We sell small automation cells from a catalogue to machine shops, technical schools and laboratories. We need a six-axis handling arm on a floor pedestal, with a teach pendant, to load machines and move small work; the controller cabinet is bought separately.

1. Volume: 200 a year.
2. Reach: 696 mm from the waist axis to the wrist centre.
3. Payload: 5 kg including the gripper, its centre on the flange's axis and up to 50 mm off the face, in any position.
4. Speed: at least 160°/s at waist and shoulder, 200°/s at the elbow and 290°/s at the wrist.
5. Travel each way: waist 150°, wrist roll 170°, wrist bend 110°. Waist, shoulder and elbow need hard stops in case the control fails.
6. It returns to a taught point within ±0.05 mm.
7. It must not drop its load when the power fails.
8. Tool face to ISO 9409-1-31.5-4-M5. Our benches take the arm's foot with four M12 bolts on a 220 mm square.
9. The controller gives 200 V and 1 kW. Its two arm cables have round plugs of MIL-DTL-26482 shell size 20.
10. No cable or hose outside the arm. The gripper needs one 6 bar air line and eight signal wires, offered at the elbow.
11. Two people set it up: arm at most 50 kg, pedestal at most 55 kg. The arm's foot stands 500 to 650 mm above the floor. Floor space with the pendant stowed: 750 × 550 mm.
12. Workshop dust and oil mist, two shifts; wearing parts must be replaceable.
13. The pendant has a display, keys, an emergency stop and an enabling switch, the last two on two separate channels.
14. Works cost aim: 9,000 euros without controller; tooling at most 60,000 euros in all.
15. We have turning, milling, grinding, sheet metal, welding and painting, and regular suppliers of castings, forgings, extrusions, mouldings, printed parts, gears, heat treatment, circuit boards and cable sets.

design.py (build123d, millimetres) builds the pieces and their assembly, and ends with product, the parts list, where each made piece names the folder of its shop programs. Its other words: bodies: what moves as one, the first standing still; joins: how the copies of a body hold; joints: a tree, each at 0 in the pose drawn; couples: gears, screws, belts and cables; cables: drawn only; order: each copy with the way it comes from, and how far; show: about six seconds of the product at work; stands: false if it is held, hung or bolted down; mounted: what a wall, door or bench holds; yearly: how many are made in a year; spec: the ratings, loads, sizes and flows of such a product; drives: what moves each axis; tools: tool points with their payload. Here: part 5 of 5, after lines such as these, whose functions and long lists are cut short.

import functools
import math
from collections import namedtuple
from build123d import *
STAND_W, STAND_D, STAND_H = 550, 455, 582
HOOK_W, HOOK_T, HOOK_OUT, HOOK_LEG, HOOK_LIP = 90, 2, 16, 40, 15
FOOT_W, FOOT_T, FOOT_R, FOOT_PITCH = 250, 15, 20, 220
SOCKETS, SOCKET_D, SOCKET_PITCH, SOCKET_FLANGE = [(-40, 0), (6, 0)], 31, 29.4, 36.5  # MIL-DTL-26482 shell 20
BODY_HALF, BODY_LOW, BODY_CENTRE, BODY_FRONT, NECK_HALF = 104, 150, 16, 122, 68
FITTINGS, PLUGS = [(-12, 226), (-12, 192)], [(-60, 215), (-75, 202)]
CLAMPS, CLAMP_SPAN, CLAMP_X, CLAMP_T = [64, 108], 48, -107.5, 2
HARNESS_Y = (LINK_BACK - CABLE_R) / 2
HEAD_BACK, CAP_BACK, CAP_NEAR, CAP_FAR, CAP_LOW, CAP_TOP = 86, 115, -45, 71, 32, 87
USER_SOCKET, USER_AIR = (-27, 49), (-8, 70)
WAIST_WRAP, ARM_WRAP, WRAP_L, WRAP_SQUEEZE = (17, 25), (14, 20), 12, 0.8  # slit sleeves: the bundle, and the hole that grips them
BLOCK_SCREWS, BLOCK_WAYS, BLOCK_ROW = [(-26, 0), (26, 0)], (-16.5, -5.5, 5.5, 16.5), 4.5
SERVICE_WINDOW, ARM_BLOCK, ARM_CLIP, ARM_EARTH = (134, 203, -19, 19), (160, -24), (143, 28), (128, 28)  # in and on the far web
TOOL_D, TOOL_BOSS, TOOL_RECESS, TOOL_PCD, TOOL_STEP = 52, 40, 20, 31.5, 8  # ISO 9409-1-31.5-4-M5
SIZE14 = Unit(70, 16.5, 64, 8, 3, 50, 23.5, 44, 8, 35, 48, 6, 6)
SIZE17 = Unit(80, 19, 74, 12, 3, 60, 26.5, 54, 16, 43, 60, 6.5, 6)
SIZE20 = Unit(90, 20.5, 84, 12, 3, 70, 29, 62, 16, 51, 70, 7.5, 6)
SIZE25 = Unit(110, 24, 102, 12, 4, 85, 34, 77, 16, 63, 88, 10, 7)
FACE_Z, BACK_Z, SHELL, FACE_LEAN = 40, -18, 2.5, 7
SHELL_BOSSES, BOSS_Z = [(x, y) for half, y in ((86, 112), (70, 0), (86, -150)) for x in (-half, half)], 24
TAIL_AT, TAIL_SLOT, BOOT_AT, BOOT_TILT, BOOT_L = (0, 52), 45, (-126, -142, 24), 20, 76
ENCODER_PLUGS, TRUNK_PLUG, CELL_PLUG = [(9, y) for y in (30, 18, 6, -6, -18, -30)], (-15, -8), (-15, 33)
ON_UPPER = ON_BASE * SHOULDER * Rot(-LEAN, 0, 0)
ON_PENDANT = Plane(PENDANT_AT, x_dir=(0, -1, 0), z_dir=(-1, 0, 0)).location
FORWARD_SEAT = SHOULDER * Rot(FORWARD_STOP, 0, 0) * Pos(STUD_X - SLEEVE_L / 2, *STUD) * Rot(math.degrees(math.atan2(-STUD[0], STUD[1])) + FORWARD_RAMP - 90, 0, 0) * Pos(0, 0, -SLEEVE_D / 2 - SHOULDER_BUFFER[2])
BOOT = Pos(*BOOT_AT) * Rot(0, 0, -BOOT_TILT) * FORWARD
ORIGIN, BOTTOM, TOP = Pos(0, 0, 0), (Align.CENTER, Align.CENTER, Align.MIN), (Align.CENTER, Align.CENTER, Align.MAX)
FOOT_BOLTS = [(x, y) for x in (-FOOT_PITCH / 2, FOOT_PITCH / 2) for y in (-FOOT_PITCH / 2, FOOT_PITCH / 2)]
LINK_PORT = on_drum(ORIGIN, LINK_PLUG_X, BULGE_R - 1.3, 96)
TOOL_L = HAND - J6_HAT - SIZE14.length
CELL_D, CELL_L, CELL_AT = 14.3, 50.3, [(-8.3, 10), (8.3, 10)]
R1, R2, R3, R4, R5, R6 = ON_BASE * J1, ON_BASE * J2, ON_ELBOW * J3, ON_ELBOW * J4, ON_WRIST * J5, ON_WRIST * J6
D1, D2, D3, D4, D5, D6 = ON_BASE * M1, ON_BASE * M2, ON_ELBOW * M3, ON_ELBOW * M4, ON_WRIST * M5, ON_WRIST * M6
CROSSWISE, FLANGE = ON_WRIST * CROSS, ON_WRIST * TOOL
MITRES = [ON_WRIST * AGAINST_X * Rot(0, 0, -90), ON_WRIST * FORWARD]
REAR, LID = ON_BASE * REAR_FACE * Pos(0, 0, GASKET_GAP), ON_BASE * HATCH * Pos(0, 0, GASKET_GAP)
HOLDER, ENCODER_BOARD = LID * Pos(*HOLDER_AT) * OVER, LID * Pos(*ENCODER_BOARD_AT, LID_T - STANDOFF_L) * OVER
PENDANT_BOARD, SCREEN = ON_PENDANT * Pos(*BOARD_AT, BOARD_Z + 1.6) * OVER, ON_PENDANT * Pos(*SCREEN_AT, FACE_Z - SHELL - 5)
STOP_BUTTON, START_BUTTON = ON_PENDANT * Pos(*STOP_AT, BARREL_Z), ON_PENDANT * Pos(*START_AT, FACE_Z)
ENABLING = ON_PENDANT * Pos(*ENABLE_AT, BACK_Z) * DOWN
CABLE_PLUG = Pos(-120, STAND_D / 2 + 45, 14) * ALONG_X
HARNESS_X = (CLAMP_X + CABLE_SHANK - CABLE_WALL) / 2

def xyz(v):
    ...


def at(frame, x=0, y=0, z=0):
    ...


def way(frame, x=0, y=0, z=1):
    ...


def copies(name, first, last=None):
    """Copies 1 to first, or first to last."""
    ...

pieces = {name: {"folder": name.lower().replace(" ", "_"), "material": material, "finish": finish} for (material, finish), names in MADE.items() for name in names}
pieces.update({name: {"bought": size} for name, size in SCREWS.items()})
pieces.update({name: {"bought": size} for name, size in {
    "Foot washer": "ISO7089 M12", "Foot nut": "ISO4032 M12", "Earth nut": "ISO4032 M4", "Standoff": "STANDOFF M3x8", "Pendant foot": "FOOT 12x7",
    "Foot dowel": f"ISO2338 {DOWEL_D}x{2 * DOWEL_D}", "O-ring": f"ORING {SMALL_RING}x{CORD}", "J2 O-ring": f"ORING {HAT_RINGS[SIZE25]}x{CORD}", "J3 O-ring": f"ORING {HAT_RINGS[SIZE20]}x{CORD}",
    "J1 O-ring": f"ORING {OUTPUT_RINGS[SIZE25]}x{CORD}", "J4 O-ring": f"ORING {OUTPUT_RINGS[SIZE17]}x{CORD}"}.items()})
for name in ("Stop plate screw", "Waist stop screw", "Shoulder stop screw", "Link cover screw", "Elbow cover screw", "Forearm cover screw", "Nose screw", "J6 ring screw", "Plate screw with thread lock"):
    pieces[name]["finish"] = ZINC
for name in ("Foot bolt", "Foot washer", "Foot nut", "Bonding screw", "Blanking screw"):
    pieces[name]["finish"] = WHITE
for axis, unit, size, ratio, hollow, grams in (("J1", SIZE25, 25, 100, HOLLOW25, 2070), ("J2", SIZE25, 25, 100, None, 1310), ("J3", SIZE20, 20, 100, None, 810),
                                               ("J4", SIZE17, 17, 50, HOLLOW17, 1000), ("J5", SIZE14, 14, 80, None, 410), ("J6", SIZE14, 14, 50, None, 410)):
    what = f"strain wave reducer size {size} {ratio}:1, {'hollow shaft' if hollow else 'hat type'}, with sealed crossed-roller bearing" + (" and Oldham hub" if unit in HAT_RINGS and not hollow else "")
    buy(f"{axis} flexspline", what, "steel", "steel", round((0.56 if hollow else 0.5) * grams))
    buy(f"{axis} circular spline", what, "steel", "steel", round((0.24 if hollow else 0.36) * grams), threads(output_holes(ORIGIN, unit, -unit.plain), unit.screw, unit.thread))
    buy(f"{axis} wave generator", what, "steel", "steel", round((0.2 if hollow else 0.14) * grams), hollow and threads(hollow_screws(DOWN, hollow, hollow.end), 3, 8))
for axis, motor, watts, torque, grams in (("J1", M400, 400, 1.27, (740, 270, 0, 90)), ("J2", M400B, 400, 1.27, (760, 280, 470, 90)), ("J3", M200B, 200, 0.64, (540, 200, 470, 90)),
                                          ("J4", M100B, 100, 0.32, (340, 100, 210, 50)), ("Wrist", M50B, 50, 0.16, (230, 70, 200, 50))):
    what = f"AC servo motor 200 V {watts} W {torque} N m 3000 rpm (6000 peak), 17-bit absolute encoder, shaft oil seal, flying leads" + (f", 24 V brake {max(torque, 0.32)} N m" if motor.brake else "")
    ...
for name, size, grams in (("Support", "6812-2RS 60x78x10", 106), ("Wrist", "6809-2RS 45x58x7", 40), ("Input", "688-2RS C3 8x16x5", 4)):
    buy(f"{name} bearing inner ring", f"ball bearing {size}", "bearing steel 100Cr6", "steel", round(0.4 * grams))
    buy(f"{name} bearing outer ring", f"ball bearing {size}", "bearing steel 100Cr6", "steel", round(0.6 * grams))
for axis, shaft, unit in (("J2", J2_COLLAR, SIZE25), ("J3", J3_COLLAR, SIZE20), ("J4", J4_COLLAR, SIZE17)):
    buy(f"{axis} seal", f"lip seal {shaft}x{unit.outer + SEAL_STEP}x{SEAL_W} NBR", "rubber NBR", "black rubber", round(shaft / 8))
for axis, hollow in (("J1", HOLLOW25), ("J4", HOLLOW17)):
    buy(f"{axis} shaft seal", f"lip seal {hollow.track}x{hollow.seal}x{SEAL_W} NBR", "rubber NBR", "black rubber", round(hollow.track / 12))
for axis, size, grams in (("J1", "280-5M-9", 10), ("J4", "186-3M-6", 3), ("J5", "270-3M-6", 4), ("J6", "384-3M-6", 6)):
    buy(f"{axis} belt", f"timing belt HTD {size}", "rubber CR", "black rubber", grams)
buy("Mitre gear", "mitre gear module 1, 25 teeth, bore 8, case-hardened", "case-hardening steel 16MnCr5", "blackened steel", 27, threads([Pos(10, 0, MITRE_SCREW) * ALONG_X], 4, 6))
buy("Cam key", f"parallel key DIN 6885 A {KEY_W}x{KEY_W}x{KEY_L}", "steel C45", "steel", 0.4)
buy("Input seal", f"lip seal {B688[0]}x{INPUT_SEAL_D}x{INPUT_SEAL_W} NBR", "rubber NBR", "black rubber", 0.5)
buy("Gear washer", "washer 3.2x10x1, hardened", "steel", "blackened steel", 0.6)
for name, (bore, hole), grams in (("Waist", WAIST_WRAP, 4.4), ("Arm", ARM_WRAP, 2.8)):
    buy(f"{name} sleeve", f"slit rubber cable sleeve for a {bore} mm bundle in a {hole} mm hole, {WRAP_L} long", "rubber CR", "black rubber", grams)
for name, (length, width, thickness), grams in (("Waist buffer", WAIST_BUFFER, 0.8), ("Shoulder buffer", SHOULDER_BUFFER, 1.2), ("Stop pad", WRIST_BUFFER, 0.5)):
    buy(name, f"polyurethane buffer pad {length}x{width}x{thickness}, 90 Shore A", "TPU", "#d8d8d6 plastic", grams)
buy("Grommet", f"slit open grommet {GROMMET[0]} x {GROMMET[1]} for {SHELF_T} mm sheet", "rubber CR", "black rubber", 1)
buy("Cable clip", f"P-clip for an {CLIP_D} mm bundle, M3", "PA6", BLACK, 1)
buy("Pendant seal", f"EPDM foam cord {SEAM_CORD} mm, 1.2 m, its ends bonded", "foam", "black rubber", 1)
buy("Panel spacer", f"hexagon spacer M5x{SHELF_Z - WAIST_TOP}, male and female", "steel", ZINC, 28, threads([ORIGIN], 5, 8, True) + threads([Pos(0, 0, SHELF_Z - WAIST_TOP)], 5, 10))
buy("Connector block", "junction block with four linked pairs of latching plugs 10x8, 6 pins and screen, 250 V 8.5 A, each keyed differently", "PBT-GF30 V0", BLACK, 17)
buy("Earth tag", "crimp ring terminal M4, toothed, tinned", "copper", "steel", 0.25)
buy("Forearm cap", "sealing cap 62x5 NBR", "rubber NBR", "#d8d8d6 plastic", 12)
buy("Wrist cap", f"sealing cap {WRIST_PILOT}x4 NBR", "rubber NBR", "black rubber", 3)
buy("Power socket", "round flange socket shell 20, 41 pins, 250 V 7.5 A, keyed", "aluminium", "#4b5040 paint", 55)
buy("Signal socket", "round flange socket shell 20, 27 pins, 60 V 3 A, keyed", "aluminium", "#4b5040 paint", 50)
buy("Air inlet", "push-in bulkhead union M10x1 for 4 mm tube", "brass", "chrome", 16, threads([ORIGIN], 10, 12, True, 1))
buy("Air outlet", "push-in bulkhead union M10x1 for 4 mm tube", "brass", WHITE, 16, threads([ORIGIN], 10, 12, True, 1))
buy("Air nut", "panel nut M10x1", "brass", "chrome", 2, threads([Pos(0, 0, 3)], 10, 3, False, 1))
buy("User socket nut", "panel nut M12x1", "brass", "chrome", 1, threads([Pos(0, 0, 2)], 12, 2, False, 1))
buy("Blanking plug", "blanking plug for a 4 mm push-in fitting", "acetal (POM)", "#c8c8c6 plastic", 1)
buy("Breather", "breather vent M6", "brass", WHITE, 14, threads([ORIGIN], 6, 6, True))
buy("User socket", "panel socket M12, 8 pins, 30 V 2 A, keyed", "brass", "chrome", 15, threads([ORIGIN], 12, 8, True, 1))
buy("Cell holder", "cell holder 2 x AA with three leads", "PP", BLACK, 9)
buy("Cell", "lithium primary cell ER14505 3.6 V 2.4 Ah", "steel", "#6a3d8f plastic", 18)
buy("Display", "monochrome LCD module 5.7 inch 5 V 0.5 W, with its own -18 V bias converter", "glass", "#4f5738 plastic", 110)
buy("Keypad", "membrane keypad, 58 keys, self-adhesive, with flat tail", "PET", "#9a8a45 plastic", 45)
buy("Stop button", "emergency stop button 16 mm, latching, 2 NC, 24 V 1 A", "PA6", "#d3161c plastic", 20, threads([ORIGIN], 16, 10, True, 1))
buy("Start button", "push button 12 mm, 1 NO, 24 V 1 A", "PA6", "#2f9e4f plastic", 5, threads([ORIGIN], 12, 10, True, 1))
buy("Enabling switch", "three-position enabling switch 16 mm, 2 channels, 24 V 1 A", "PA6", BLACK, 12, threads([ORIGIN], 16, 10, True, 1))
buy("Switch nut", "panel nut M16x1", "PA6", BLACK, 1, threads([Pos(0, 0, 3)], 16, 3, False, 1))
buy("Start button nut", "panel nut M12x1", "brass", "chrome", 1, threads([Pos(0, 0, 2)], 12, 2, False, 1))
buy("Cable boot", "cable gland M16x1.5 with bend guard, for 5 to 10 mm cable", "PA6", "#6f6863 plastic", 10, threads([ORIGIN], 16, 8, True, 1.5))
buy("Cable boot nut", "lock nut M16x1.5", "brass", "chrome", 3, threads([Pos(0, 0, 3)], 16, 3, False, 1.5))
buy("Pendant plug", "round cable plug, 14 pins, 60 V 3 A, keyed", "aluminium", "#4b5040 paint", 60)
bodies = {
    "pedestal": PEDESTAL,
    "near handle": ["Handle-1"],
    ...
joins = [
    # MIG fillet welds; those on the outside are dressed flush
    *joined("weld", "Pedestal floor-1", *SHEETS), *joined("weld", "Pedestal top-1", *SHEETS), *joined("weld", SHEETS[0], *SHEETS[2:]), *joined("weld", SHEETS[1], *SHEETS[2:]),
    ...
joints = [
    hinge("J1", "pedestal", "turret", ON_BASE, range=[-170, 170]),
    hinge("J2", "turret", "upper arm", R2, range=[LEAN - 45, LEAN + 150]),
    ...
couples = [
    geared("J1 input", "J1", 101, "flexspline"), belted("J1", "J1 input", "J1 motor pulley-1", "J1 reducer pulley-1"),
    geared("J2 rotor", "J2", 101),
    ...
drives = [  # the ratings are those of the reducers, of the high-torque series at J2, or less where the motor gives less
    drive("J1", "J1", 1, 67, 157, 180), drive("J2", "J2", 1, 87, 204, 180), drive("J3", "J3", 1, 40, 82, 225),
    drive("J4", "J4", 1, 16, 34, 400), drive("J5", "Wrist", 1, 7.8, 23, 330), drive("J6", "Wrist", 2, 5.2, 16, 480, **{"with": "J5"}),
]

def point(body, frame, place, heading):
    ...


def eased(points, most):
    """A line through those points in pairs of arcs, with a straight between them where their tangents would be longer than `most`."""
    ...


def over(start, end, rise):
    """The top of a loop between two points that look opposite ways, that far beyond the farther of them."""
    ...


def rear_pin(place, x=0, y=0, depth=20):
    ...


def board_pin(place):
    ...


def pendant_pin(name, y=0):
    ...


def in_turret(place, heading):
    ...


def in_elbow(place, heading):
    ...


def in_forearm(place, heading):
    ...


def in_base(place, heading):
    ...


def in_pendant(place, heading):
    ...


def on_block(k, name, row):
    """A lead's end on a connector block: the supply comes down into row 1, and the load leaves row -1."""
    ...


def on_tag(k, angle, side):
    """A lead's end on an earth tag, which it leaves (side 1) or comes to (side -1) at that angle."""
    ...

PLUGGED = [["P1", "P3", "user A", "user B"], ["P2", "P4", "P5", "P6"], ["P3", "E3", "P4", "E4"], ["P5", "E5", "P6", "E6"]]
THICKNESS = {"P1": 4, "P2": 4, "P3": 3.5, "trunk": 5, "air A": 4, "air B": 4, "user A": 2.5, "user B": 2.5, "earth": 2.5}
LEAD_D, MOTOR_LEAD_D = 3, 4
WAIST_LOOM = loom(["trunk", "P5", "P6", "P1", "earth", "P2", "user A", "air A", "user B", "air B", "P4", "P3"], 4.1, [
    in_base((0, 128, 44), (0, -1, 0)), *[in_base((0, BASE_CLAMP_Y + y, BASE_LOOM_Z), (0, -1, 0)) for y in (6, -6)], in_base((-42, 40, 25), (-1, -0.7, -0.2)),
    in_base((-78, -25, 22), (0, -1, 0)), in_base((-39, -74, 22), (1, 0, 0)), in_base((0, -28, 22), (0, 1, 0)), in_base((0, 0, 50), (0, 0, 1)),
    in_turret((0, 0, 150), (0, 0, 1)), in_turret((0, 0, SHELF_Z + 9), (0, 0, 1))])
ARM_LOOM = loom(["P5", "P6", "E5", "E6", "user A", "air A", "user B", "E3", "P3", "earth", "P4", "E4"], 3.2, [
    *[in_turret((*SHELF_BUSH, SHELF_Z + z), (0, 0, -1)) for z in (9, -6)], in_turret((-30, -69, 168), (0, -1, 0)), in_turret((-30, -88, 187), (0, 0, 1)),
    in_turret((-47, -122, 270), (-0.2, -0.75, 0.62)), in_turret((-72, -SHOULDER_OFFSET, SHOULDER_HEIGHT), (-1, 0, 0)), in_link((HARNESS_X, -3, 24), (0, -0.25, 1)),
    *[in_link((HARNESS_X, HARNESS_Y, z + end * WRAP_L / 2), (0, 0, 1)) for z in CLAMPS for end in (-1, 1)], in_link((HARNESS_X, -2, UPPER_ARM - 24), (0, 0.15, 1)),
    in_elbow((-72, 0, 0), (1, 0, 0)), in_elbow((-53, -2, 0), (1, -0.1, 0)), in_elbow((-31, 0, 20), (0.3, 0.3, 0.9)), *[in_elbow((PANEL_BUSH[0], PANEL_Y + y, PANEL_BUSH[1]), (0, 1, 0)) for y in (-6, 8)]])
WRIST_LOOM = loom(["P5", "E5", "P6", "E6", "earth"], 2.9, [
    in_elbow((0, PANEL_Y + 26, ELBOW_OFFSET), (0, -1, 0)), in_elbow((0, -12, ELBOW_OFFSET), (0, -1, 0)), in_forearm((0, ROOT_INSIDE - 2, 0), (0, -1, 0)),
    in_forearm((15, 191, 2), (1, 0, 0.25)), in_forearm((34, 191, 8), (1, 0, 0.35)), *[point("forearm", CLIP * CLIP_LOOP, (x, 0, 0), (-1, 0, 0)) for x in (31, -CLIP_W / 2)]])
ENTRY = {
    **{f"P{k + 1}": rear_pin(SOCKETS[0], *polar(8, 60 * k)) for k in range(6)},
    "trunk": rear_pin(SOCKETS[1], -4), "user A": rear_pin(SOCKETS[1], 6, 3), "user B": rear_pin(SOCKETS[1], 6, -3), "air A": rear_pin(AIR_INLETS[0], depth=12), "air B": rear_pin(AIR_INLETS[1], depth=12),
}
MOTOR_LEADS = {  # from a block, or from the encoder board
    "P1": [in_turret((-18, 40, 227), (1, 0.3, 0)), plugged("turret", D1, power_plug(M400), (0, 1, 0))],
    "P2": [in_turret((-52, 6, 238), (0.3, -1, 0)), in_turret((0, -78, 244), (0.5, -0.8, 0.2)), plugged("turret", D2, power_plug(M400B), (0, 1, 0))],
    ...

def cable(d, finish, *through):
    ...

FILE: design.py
def lead(name, *through, d=None):
    d = d or THICKNESS.get(name, LEAD_D)
    finish = {"P": "#d9731a rubber", "E": "#2f7d4f rubber", "a": "#3c78c8 plastic", "e": "#9bb52c rubber"}.get(name[0], "black rubber")
    line = [through[0]]
    for part in through[1:]:  # points, or a bundle's line, which is eased already
        run = part if isinstance(part[0], list) else [part]
        line += [*eased([line[-1], run[0]], 6 * d)[1:], *run[1:]]
    return cable(d, finish, *line)


def block_of(name, last=False):
    return [k for k, names in enumerate(PLUGGED) if name in names][-1 if last else 0]


def up_the_arm(name):
    """From the shelf in the turret to a block in the elbow or the forearm, or to the elbow's cover."""
    gripped = ARM_LOOM[name][-1]
    if name in PLUGGED[2]:
        end = on_block(2, name, 1)
        return [ARM_LOOM[name], over(gripped, end, 14 if "3" in name else 33), end]
    if name in PLUGGED[3]:
        y = ARM_BLOCK[0] + BLOCK_WAYS[PLUGGED[3].index(name)]
        return [ARM_LOOM[name], over(gripped, WRIST_LOOM[name][0], 16), WRIST_LOOM[name], in_forearm((61, 124, 4), (0.5, 0, -0.85)), in_forearm((69, (2 * y + 124) / 3, -11), (0, y - 124, -18)), on_block(3, name, 1)]
    # A hairpin beside the panel pays out 120 mm, so that the cover comes off with its lines on
    x, (port_x, port_z), depth = {"air A": (-38, USER_AIR, 12), "user A": (-42, USER_SOCKET, 8), "user B": (-42, USER_SOCKET, 8)}[name]
    spread = {"user A": 1.4, "user B": -1.4}.get(name, 0)
    ahead, back = in_elbow((x, 56, 70 + spread), (0, -1, 0)), in_elbow((x, 56, 43 - spread), (0, 1, 0))
    return [ARM_LOOM[name], over(gripped, ahead, 16), ahead, over(ahead, back, 66), back, in_elbow((port_x + spread, CAP_BACK - depth, port_z), (0, 1, 0))]


def from_the_board(k):
    """An encoder's lead, with a loop that lets the turret cover be laid aside."""
    x = -76 - 3.2 * (k - 2)
    return [board_pin(ENCODER_PLUGS[k]), in_turret((-62, 22, 244), (-0.6, 0.8, -0.1)), in_turret((x, 46, 222), (0, 0, -1)), in_turret((x, 20, 204), (0, -1, 0)), in_turret((x + 26, -46, 226), (1, -0.2, 0))]

def harness():
    for name, entry in ENTRY.items():
        run = [entry, WAIST_LOOM[name]]
        if name == "air A":
            yield lead(name, *run, over(run[1][-1], ARM_LOOM[name][0], 22), *up_the_arm(name))
        elif name == "air B":
            yield lead(name, *run, in_turret((-26, -10, FITTINGS[0][1]), (-1, -0.1, 0)), in_turret((9 - BODY_HALF, *FITTINGS[0]), (-1, 0, 0)))
        elif name == "trunk":
            yield lead(name, *run, in_turret((10, 26, 226), (0.1, 1, 0)), in_turret((-12, 72, 214), (-1, 0, 0)), in_turret((-32, 28, 238), (0.2, -0.9, 0.3)), point("turret", ENCODER_BOARD, (*TRUNK_PLUG, 1.6), (0, 0, -1)))
        else:
            k = block_of(name)
            yield lead(name, *run, over(run[1][-1], on_block(k, name, 1), 14 + 6 * k), on_block(k, name, 1))
            if name in ARM_LOOM:
                yield lead(name, on_block(k, name, -1), over(on_block(k, name, -1), ARM_LOOM[name][0], 28 - 4 * PLUGGED[k].index(name)), *up_the_arm(name))
    for k in range(2, 6):
        yield lead(f"E{k + 1}", *from_the_board(k), *up_the_arm(f"E{k + 1}"))
    for name, route in MOTOR_LEADS.items():
        start = board_pin(ENCODER_PLUGS[int(name[1]) - 1]) if name in ("E1", "E2") else on_block(block_of(name, last=True), name, -1)
        yield lead(name, start, *route, d=MOTOR_LEAD_D)


def earth_leads():
    """From the socket's earth pin to the plate's stud, and from there to the base and up the arm, tag to tag."""
    arm = ARM_LOOM["earth"]
    low = min(range(len(arm)), key=lambda k: (Vector(arm[k][1]) - Vector(at(ON_UPPER, HARNESS_X, HARNESS_Y, CLAMPS[0] + WRAP_L / 2))).length)
    return [lead("earth", *run) for run in (
        [rear_pin(SOCKETS[0]), point("pedestal", REAR, (0, 22, -36), (1, 0.2, 0)), on_tag(5, 180, -1)],
        [on_tag(5, 135, 1), in_base((30, 122, 32), (0, -1, 0)), in_base((58, 56, 30), (0.3, -1, 0)), in_base((58, 28, 44), (-0.5, -0.4, 0.8)), on_tag(0, 0, -1)],
        [on_tag(5, 90, 1), WAIST_LOOM["earth"], in_turret((14, 16, 236), (0.2, 0.4, 0.9)), on_tag(2, -90, -1)],
        [on_tag(2, 0, 1), in_turret((60, 50, 246), (0.3, 0.6, -0.7)), in_turret((40, 70, 222), (-1, 0, 0)), in_turret((24, 40, 236), (0.3, -0.6, 0.7)), on_tag(6, 180, -1)],
        [on_tag(2, 180, 1), in_turret((-14, 10, 244), (-0.2, -1, 0)), in_turret((-24, -32, 230), (-0.2, -0.9, -0.4)), arm[:low + 1], on_tag(1, 45, -1)],
        [on_tag(1, 135, 1), arm[low + 1:], in_elbow((-14, 66, 38), (0.8, 0, 0.6)), in_elbow((-1, 57, 37), (0.3, -0.7, -0.6)), on_tag(3, -100, -1)],
        [on_tag(3, -70, 1), in_elbow((4, 70, 35), (0, 1, 0)), in_elbow((2, 86, 47), (-0.1, 0, 1)), WRIST_LOOM["earth"], on_tag(4, 0, -1)])]


def switch_leads(frame, behind, name, x, *between):
    return [cable(1.4, finish, point("pedestal", frame, (x, y, -behind), (0, 0, -1)), *[in_pendant((px + x, py + y, pz), heading) for (px, py, pz), heading in between], pendant_pin(name, y))
            for finish, y in (("red rubber", 1.25), ("black rubber", -1.25))]


# Supply: the controller, in its own cabinet with the main switch and fuses, takes 200 to 230 V at 1 kVA and plugs into the base and the pendant.
#   200 V three-phase from six servo amplifiers, by the power socket (7.5 A a pin):
#     P1 to the J1 motor and P2 to J2, 2.6 A and 7.8 A peak, 0.5 mm2; P3 to J3, 1.6 A and 4.8 A peak, 0.34 mm2;
#     P4 to J4, 0.9 A and 2.7 A peak; P5 to J5 and P6 to J6, 0.6 A and 1.8 A peak, 0.2 mm2.
#   All of these are screened and rated for torsion. Each amplifier has a dynamic brake, which shorts its motor through resistors when the power is cut:
#     that stops J1, which has no holding brake, within about 25 degrees from full speed and reach.
#   Earth: a core in each of these to its motor; 1.5 mm2 leads of their own, which pass no plug inside the arm, to connector plate, base, turret, its cover, upper arm, elbow and forearm.
#   24 V 1.5 A from the controller's brake relay: two more cores in P2 to P6 lift the five brakes, 0.3 A each.
#   5 V 0.6 A from the amplifiers, by the signal socket and the trunk to the encoder board; E1 to E6 take it and one RS-485 pair each to the encoders.
#     Their screens run on from the socket's shell through pins of their own on the board and in the connector blocks.
#   3.6 V 0.2 mA from two lithium cells, by diodes on the encoder board, keeps the turn counts.
#   24 V 0.3 A to the pendant by its cable, fused on its board at 0.5 A; its board makes 5 V for processor, display and keypad, and talks RS-422.
#   Two potential-free safety channels, each with its own pulsed 24 V 10 mA from the controller's safety relay, which so sees any short between cores;
#     opening one drops both servo contactors, cuts the amplifiers and closes the dynamic and holding brakes.
#     The controller's mode key takes them from behind the stop button to play back, and from behind the enabling switch too to teach.
#   The user leads A and B (4 cores and one plug each, 24 V 1 A) and air A end on the elbow cover, air B on the turret; 6 bar.
cables = [
    *harness(), *earth_leads(),
    *[cable(1.4, finish, point("turret", HOLDER, (k * CELL_AT[1][0], 28.5, 6), (0, 1, 0)), point("turret", ENCODER_BOARD, (CELL_PLUG[0] - 12, CELL_PLUG[1] + 1.5 * k, 22), (1, 0, 0)),
            point("turret", ENCODER_BOARD, (CELL_PLUG[0] + 2.5 * k, CELL_PLUG[1], 1.6), (0, 0, -1))) for finish, k in (("red rubber", -1), ("black rubber", 0), ("red rubber", 1))],
    cable(8, "black rubber", point("pedestal", ON_PENDANT * BOOT, (0, 0, -8), (0, 0, 1)), point("pedestal", ON_PENDANT * BOOT, (0, 0, BOOT_L + 2), (0, 0, 1)), point("pedestal", ORIGIN, (-300, 150, 4), (0.25, 1, 0)),
          point("pedestal", ORIGIN, (-240, STAND_D / 2 + 40, 4), (1, 0.2, 0)), point("pedestal", CABLE_PLUG, (0, 0, 0), (0, 0, 1))),
    cable(4, "black rubber", point("pedestal", ON_PENDANT * BOOT, (0, 0, -8), (0, 0, -1)), in_pendant((-84, -96, 8), (1, 0.3, -0.3)), in_pendant((-46, -80, 6), (1, 0.2, 0)), pendant_pin("cable")),
    *[core for k, x in ((1, -3), (2, 3)) for core in switch_leads(STOP_BUTTON, 26, f"stop {k}", x, ((70, 32, 2 + x), (-1, -0.5, 0))) + switch_leads(ENABLING, 20, f"enable {k}", -x)],
    *switch_leads(START_BUTTON, 16, "start", 0, ((-62, 27, 8), (1, -0.5, 0))),
    cable(1, "grey plastic", point("pedestal", SCREEN, (0, -28, -1.6), (0, 0, -1)), in_pendant((0, 45, 6), (0, -1, 0)), pendant_pin("display")),
    cable(0.3, "grey plastic", in_pendant((*TAIL_AT, FACE_Z), (0, 0, -1)), in_pendant((0, 38, 12), (0, -1, 0)), pendant_pin("keypad")),
]


# ---- Order of assembly
def put(names, side=None, travel=50):
    return {"put": [names] if isinstance(names, str) else names, **({"from": side, "travel": travel} if side else {})}


def group(name, *steps):
    return {"group": name, "steps": list(steps)}


def reducer(axis):
    return [f"{axis} {part}-1" for part in ("flexspline", "circular spline", "wave generator")]


def servo(axis, copy=1):
    return [f"{axis} {part}-{copy}" for part in ("motor stator", "motor rotor", "brake", "encoder") if f"{axis} {part}" in pieces]


def rings(name, copy):
    return [f"{name} bearing {ring} ring-{copy}" for ring in ("inner", "outer")]


ABOVE, BELOW, NEAR, FAR, BEHIND, AHEAD = [0, 0, 1], [0, 0, -1], [-1, 0, 0], [1, 0, 0], [0, 1, 0], [0, -1, 0]
FRONT, BACK, OUTSIDE, INSIDE = way(R6), way(R6, z=-1), way(LID), way(LID, z=-1)


def drum_drive(axis, k):
    return group(f"{axis} drive", put(f"{axis} motor adapter-1"), put(f"O-ring-{k}", NEAR), put(servo(axis), NEAR), put(copies("Motor screw", 4 * k + 1, 4 * k + 4), NEAR, 130),
                 put(f"{axis} O-ring-1", FAR), put(reducer(axis), FAR), put(f"Cam screw with thread lock-{k}", FAR))


def belt_motor(axis, motor, copy, k, frame):
    shaft, tail = way(frame), way(frame, z=-1)
    return group(f"{axis} motor", put(f"Motor plate-{k}"), put(servo(motor, copy), tail), put(copies("Small motor screw", 2 * k - 1, 2 * k), tail, 110),
                 put(f"Motor pulley-{k}", shaft), put(f"Pulley set screw-{k}", way(frame, 0, 1, 0), 30))


order = [
    put("Pedestal floor-1"), put(["Pedestal wall-1", "Pedestal back-1"], ABOVE), put(copies("Pedestal side", 2), ABOVE, 600), put("Pedestal top-1", ABOVE), put(copies("Foot dowel", 2), ABOVE),
    put("Handle-1", NEAR), put("Handle strap-1", NEAR), put("Handle-2", FAR), put("Handle strap-2", FAR), put("Pendant hook-1", NEAR),

    group("J1 motor", put("J1 motor plate-1"), put(servo("J1"), ABOVE), put(copies("Motor screw", 4), ABOVE, 100), put("J1 motor pulley-1", BELOW), put("J1 set screw-1", way(D1, 0, 1, 0))),
    # The slit sleeves and the grommet are pushed in round the harness, once that is threaded
    group("turret panel", put("Turret harness panel-1"), put([*copies("Connector block", 2), "Waist sleeve-2", "Arm sleeve-3"], ABOVE), put(copies("Panel screw", 4), ABOVE)),
    group("waist drive", put("Waist plate-1"), put(reducer("J1"), BELOW), put(copies("J1 ring screw", SIZE25.count), BELOW), put("J1 reducer pulley-1", ABOVE), put(copies("J1 pulley screw", 4), ABOVE),
          put("J1 belt-1", ABOVE), put(copies("Motor post", 4), ABOVE), put("@J1 motor", ABOVE), put(copies("J1 post screw", 4), ABOVE, 130),
          put(copies("Panel spacer", 3), ABOVE), put("@turret panel", ABOVE), put(copies("Spacer screw", 3), ABOVE)),
    group("waist stop", put("Waist stop-1"), put("Waist buffer-1", NEAR, 20), put("Waist buffer-2", FAR, 20)),
    group("base", put("Base-1"), put(["J1 shaft seal-1", "J1 O-ring-1"], ABOVE, 70), put("@waist stop", ABOVE), put([*copies("Stop plate screw", 2), "Bonding screw-1"], ABOVE)),
    group("waist", put("Turret-1"), put("Shoulder buffer-1", way(FORWARD_SEAT), 10), put("Shoulder buffer-2", OUTSIDE, 20), put("@waist drive", BELOW, 150), put(copies("Waist screw", 12), BELOW, 70), put("Waist stop screw-1", BELOW),
          put("@base", BELOW, 80), put(copies("J1 output screw", SIZE25.out_count), BELOW, 90), put("J1 cable tube-1", BELOW, 160), put([*copies("Tube screw", 3), *copies("Grease plug", 6, 7)], BELOW, 80),
          put("Earth tag-1", BELOW, 80), put("Earth screw-1", BELOW, 80), put("Waist sleeve-1", BELOW, 80), put("Harness clamp-3", BELOW), put(copies("Clamp screw", 5, 6), BELOW)),
    put("@waist", ABOVE), put(copies("Foot bolt", 4), BELOW, 80),
    *[{"put": [f"{name}-{k + 1}"], "path": [[0, 0, 40], [x, 0, 0]]} for name in ("Foot washer", "Foot nut") for k, (x, _) in enumerate(FOOT_BOLTS)],
    group("connectors", put("Connector plate-1"), put(["Power socket-1", "Signal socket-1"], BEHIND), put(copies("Socket screw", 8), BEHIND), put([*copies("Air inlet", 2), "Earth stud-1"], BEHIND),
          put([*copies("Air nut", 2), "Earth tag-6"], AHEAD), put("Earth nut-1", AHEAD)),

    drum_drive("J2", 1), put("@J2 drive", FAR, 180), put(copies("J2 ring screw", SIZE25.count), FAR, 60), put("J2 seal-1", FAR),
    group("drive link", put("Drive link-1"), put(["J2 wear ring-1", "J3 wear ring-1", *copies("Shoulder stop sleeve", 2)], NEAR), put(copies("Shoulder stop screw", 2), NEAR),
          put("Blanking screw-1", way(ON_UPPER * LINK_PORT), 20)),
    put("@drive link", FAR), put(copies("J2 output screw", SIZE25.out_count), FAR),
    drum_drive("J3", 2), belt_motor("J4", "J4", 1, 1, D4),
    group("elbow", put("Elbow housing-1"), put(copies("Elbow stop pin", 2), FAR), put("@J3 drive", FAR, 160), put(copies("J3 ring screw", SIZE20.count), FAR, 60), put("J3 seal-1", FAR),
          put(reducer("J4"), FRONT, 70), put(copies("J4 ring screw", SIZE17.count), FRONT, 60), put("J4 seal-1", FRONT),
          put("J4 reducer pulley-1", BACK, 110), put(copies("J4 pulley screw", 4), BACK, 110), put("J4 belt-1", BACK, 110), put("@J4 motor", BACK, 110), put(copies("Motor plate screw", 4), BACK, 120)),
    put("@elbow", NEAR), put(copies("J3 output screw", SIZE20.out_count), FAR),
    group("cable link", put("Cable link-1"), put(rings("Support", 1), NEAR), put(rings("Support", 2), NEAR), put("Support spacer-1", FAR, 20)), put("@cable link", NEAR), put(copies("Support hub", 2), NEAR, 60), put(copies("Hub screw", 12), NEAR),

    group("forearm", put("Forearm-1"), put(["J4 wear ring-1", "J4 shaft seal-1", "J4 O-ring-1"], BACK, 20)),
    put("@forearm", FRONT), put(copies("J4 output screw", SIZE17.out_count), FRONT, 280), put("J4 cable tube-1", FRONT, 330), put([*copies("Tube screw", 4, 6), *copies("Grease plug", 8, 9)], FRONT, 280),
    put(["Forearm cap-1", *copies("Stop pad", 2)], FRONT, 130),
    # Each small bearing is pressed on its shaft by its inner ring, and slides into its seat
    group("J5 shaft", put("J5 input shaft-1"), put(rings("Input", 1), NEAR, 40)),
    group("J5 drive", put("J5 input housing-1"), put(["Input seal-1", "O-ring-3"], NEAR, 20), put("@J5 shaft", FAR), put(rings("Input", 2), NEAR, 20), put("Bearing shim-1", NEAR, 20), put("Cam key-1", way(R5, 1, 0, 0), 40),
          put(reducer("J5"), NEAR), put("Shaft retainer-1", NEAR, 20), put("Retainer screw-1", NEAR, 20)),
    group("wrist housing", put("Wrist housing-1"), put("Wrist cap-1", FAR, 20), put("Grease plug-5", BACK, 20)), put("@wrist housing", FRONT, 100),
    put("@J5 drive", FAR), put(copies("J5 ring screw", SIZE14.count), FAR), put(copies("J5 output screw", SIZE14.out_count), NEAR, 120),
    group("cross shaft", put("J6 cross shaft-1"), put(rings("Input", 3), FAR, 70)),
    group("trunnion", put("Wrist trunnion-1"), put(rings("Wrist", 1), FAR), put("Wrist spacer-1", FAR), put("Input seal-2", FAR, 20), put("@cross shaft", NEAR, 70), put(rings("Input", 4), FAR, 30),
          put("Bearing shim-2", FAR, 20), put("Mitre gear-1", FAR, 20), put("Gear washer-1", FAR, 20), put("Gear screw-1", FAR, 20), put("Gear set screw-1", way(MITRES[0], 1, 0, 0), 30)),
    put("@trunnion", NEAR, 80), put(copies("Trunnion screw", 4), NEAR),
    group("J6 shaft", put("J6 input shaft-1"), put("Gear washer-2", BACK, 20), put("Gear screw-2", BACK, 20), put("Mitre gear-2", FRONT, 70), put("Gear set screw-2", way(MITRES[1], 1, 0, 0), 30),
          put("Bearing shim-3", FRONT, 60), put(rings("Input", 5), FRONT, 60)),
    group("nose", put("Nose plate-1"), put(["Input seal-3", "O-ring-4"], FRONT, 20), put("@J6 shaft", BACK, 70), put(rings("Input", 6), FRONT, 20), put("Bearing shim-4", FRONT, 20), put("Cam key-2", way(R6, 1, 0, 0), 40),
          put(reducer("J6"), FRONT), put(copies("J6 ring screw", SIZE14.count), FRONT), put("Shaft retainer-2", FRONT, 20), put("Retainer screw-2", FRONT, 20)),
    put("O-ring-5", FRONT), put("@nose", FRONT), put(copies("Nose screw", 4), FRONT), put("Tool flange-1", FRONT), put(copies("J6 output screw", SIZE14.out_count), FRONT),
    belt_motor("J5", "Wrist", 1, 2, D5), put("@J5 motor", FAR, 130), put(copies("Motor plate screw", 5, 8), FAR), put("J5 belt-1", FAR), put("Shaft retainer-3", FAR), put("Retainer screw-3", FAR),
    belt_motor("J6", "Wrist", 2, 3, D6), put("@J6 motor", NEAR, 130), put(copies("Motor plate screw", 9, 12), NEAR), put("J6 belt-1", NEAR), put("Shaft retainer-4", NEAR), put("Retainer screw-4", NEAR),

    # The arm's harness is threaded from the cable link both ways, and gripped; then all leads are plugged from outside
    group("elbow panel", put("Elbow harness panel-1"), put(["Connector block-3", "Grommet-1", "Arm sleeve-4"], BACK), put(copies("Panel screw", 5, 6), BACK)),
    put("@elbow panel", BACK, 80), put([*copies("Panel screw", 9, 10), "Earth tag-4"], BACK, 70), put("Earth screw-4", BACK, 70),
    put(["Connector block-4", "Cable clip-1", "Earth tag-5"], FAR), put([*copies("Panel screw", 7, 8), "Panel screw-11", "Earth screw-5"], FAR), put("Earth tag-3", OUTSIDE), put("Earth screw-3", OUTSIDE),
    put([*copies("Arm sleeve", 2), "Earth tag-2"], NEAR), put("Earth screw-2", NEAR), put(copies("Harness clamp", 2), NEAR), put(copies("Clamp screw", 4), NEAR),
    put("Connector gasket-1", BEHIND), put("@connectors", BEHIND), put(copies("Plate screw with thread lock", 6), BEHIND), put(["Air outlet-1", "Breather-1"], NEAR), put("Blanking plug-1", NEAR),
    group("turret cover", put("Turret cover-1"), put(copies("Standoff", 4), OUTSIDE, 20), put("Encoder board-1", INSIDE), put(copies("Board screw", 4), INSIDE),
          put("Cell holder-1", INSIDE), put(copies("Holder screw", 2), INSIDE), put(copies("Cell", 2), INSIDE), put("Earth stud-2", OUTSIDE, 20), put("Earth tag-7", INSIDE, 20), put("Earth nut-2", INSIDE, 20)),
    put("Turret gasket-1", OUTSIDE), put("@turret cover", OUTSIDE), put(copies("Plate screw with thread lock", 7, 12), OUTSIDE),
    put(copies("Grease plug", 4), FAR), put("Drive link cover-1", FAR), put(copies("Plate screw with thread lock", 13, 15), FAR), put("Link gasket-1", NEAR), put("Link cover-1", NEAR), put(copies("Link cover screw", 4), NEAR),
    group("elbow cover", put("Elbow cover-1"), put(["User socket-1", "Air outlet-2"], BACK), put(["User socket nut-1", "Air nut-3"], FRONT, 60), put("Blanking screw-2", NEAR, 20)),
    put("Elbow gasket-1", BACK, 70), put("@elbow cover", BACK, 70), put(copies("Elbow cover screw", 4), BACK, 60),
    put("Near forearm gasket-1", NEAR), put("Near forearm cover-1", NEAR), put(copies("Forearm cover screw", 5), NEAR),
    put("Far forearm gasket-1", FAR), put("Far forearm cover-1", FAR), put(copies("Forearm cover screw", 6, 12), FAR),

    group("pendant back", put("Pendant back-1"), put("Pendant seal-1", NEAR), put("Enabling switch-1", FAR), put("Switch nut-2", NEAR), put(["Pendant bracket-1", *copies("Pendant foot", 4)], FAR), put(copies("Bracket screw", 2), FAR)),
    group("pendant", put("Pendant front-1"), put(["Keypad-1", "Stop button-1", "Start button-1"], NEAR), put(["Switch nut-1", "Start button nut-1", "Display-1", "Pendant board-1"], FAR),
          put([*copies("Display screw", 4), *copies("Pendant board screw", 4)], FAR), put("Cable boot-1", way(ON_PENDANT * BOOT), 20),
          {"put": ["Cable boot nut-1"], "path": [xyz(Vector(way(ON_PENDANT * BOOT)) * -4), [50, 0, 0]]}, put("@pendant back", FAR, 60), put(copies("Shell screw", len(SHELL_BOSSES)), FAR, 70)),
    {"put": ["@pendant"], "path": [[-5, 0, 0], [0, 0, HOOK_LIP + 0.5], [-40, 0, 0]]}, put("Pendant plug-1", ABOVE),
]

product = {
    "name": "Six-axis industrial robot arm on a pedestal, with teach pendant",
    "yearly": 200,
    "pieces": pieces, "bodies": bodies, "joins": joins, "joints": joints, "couples": couples, "drives": drives,
    "tools": [{"on": "Tool flange-1", "at": at(FLANGE, z=TOOL_L), "payload_kg": 5}],
    "cables": cables, "order": order,
    "show": [
        {"move": {"J1": -60, "J2": 80, "J3": -45, "J4": 0, "J5": 57, "J6": 0}, "seconds": 1.3},
        {"move": {"J2": 45, "J3": -35, "J5": 82}, "seconds": 0.7},
        {"move": {"J1": 115, "J4": 90, "J5": 45, "J6": 180}, "seconds": 1.5},
        {"move": {"J2": 80, "J3": -45, "J4": 0, "J5": 57, "J6": 360}, "seconds": 1},
        {"move": {"J1": 0, "J2": 0, "J3": 0, "J5": 0, "J6": 0}, "seconds": 1.5},
    ],
    "stands": False, "mounted": ["Pedestal floor-1"],
    "spec": {
        "grams": 45000 + 47000 + 1300,
        "volts": 200, "watts": 1000,
        "mates": [["Tool flange-1", f"PCD {TOOL_PCD}"], ["Base-1", f"holes {FOOT_PITCH}"]],
    },
}
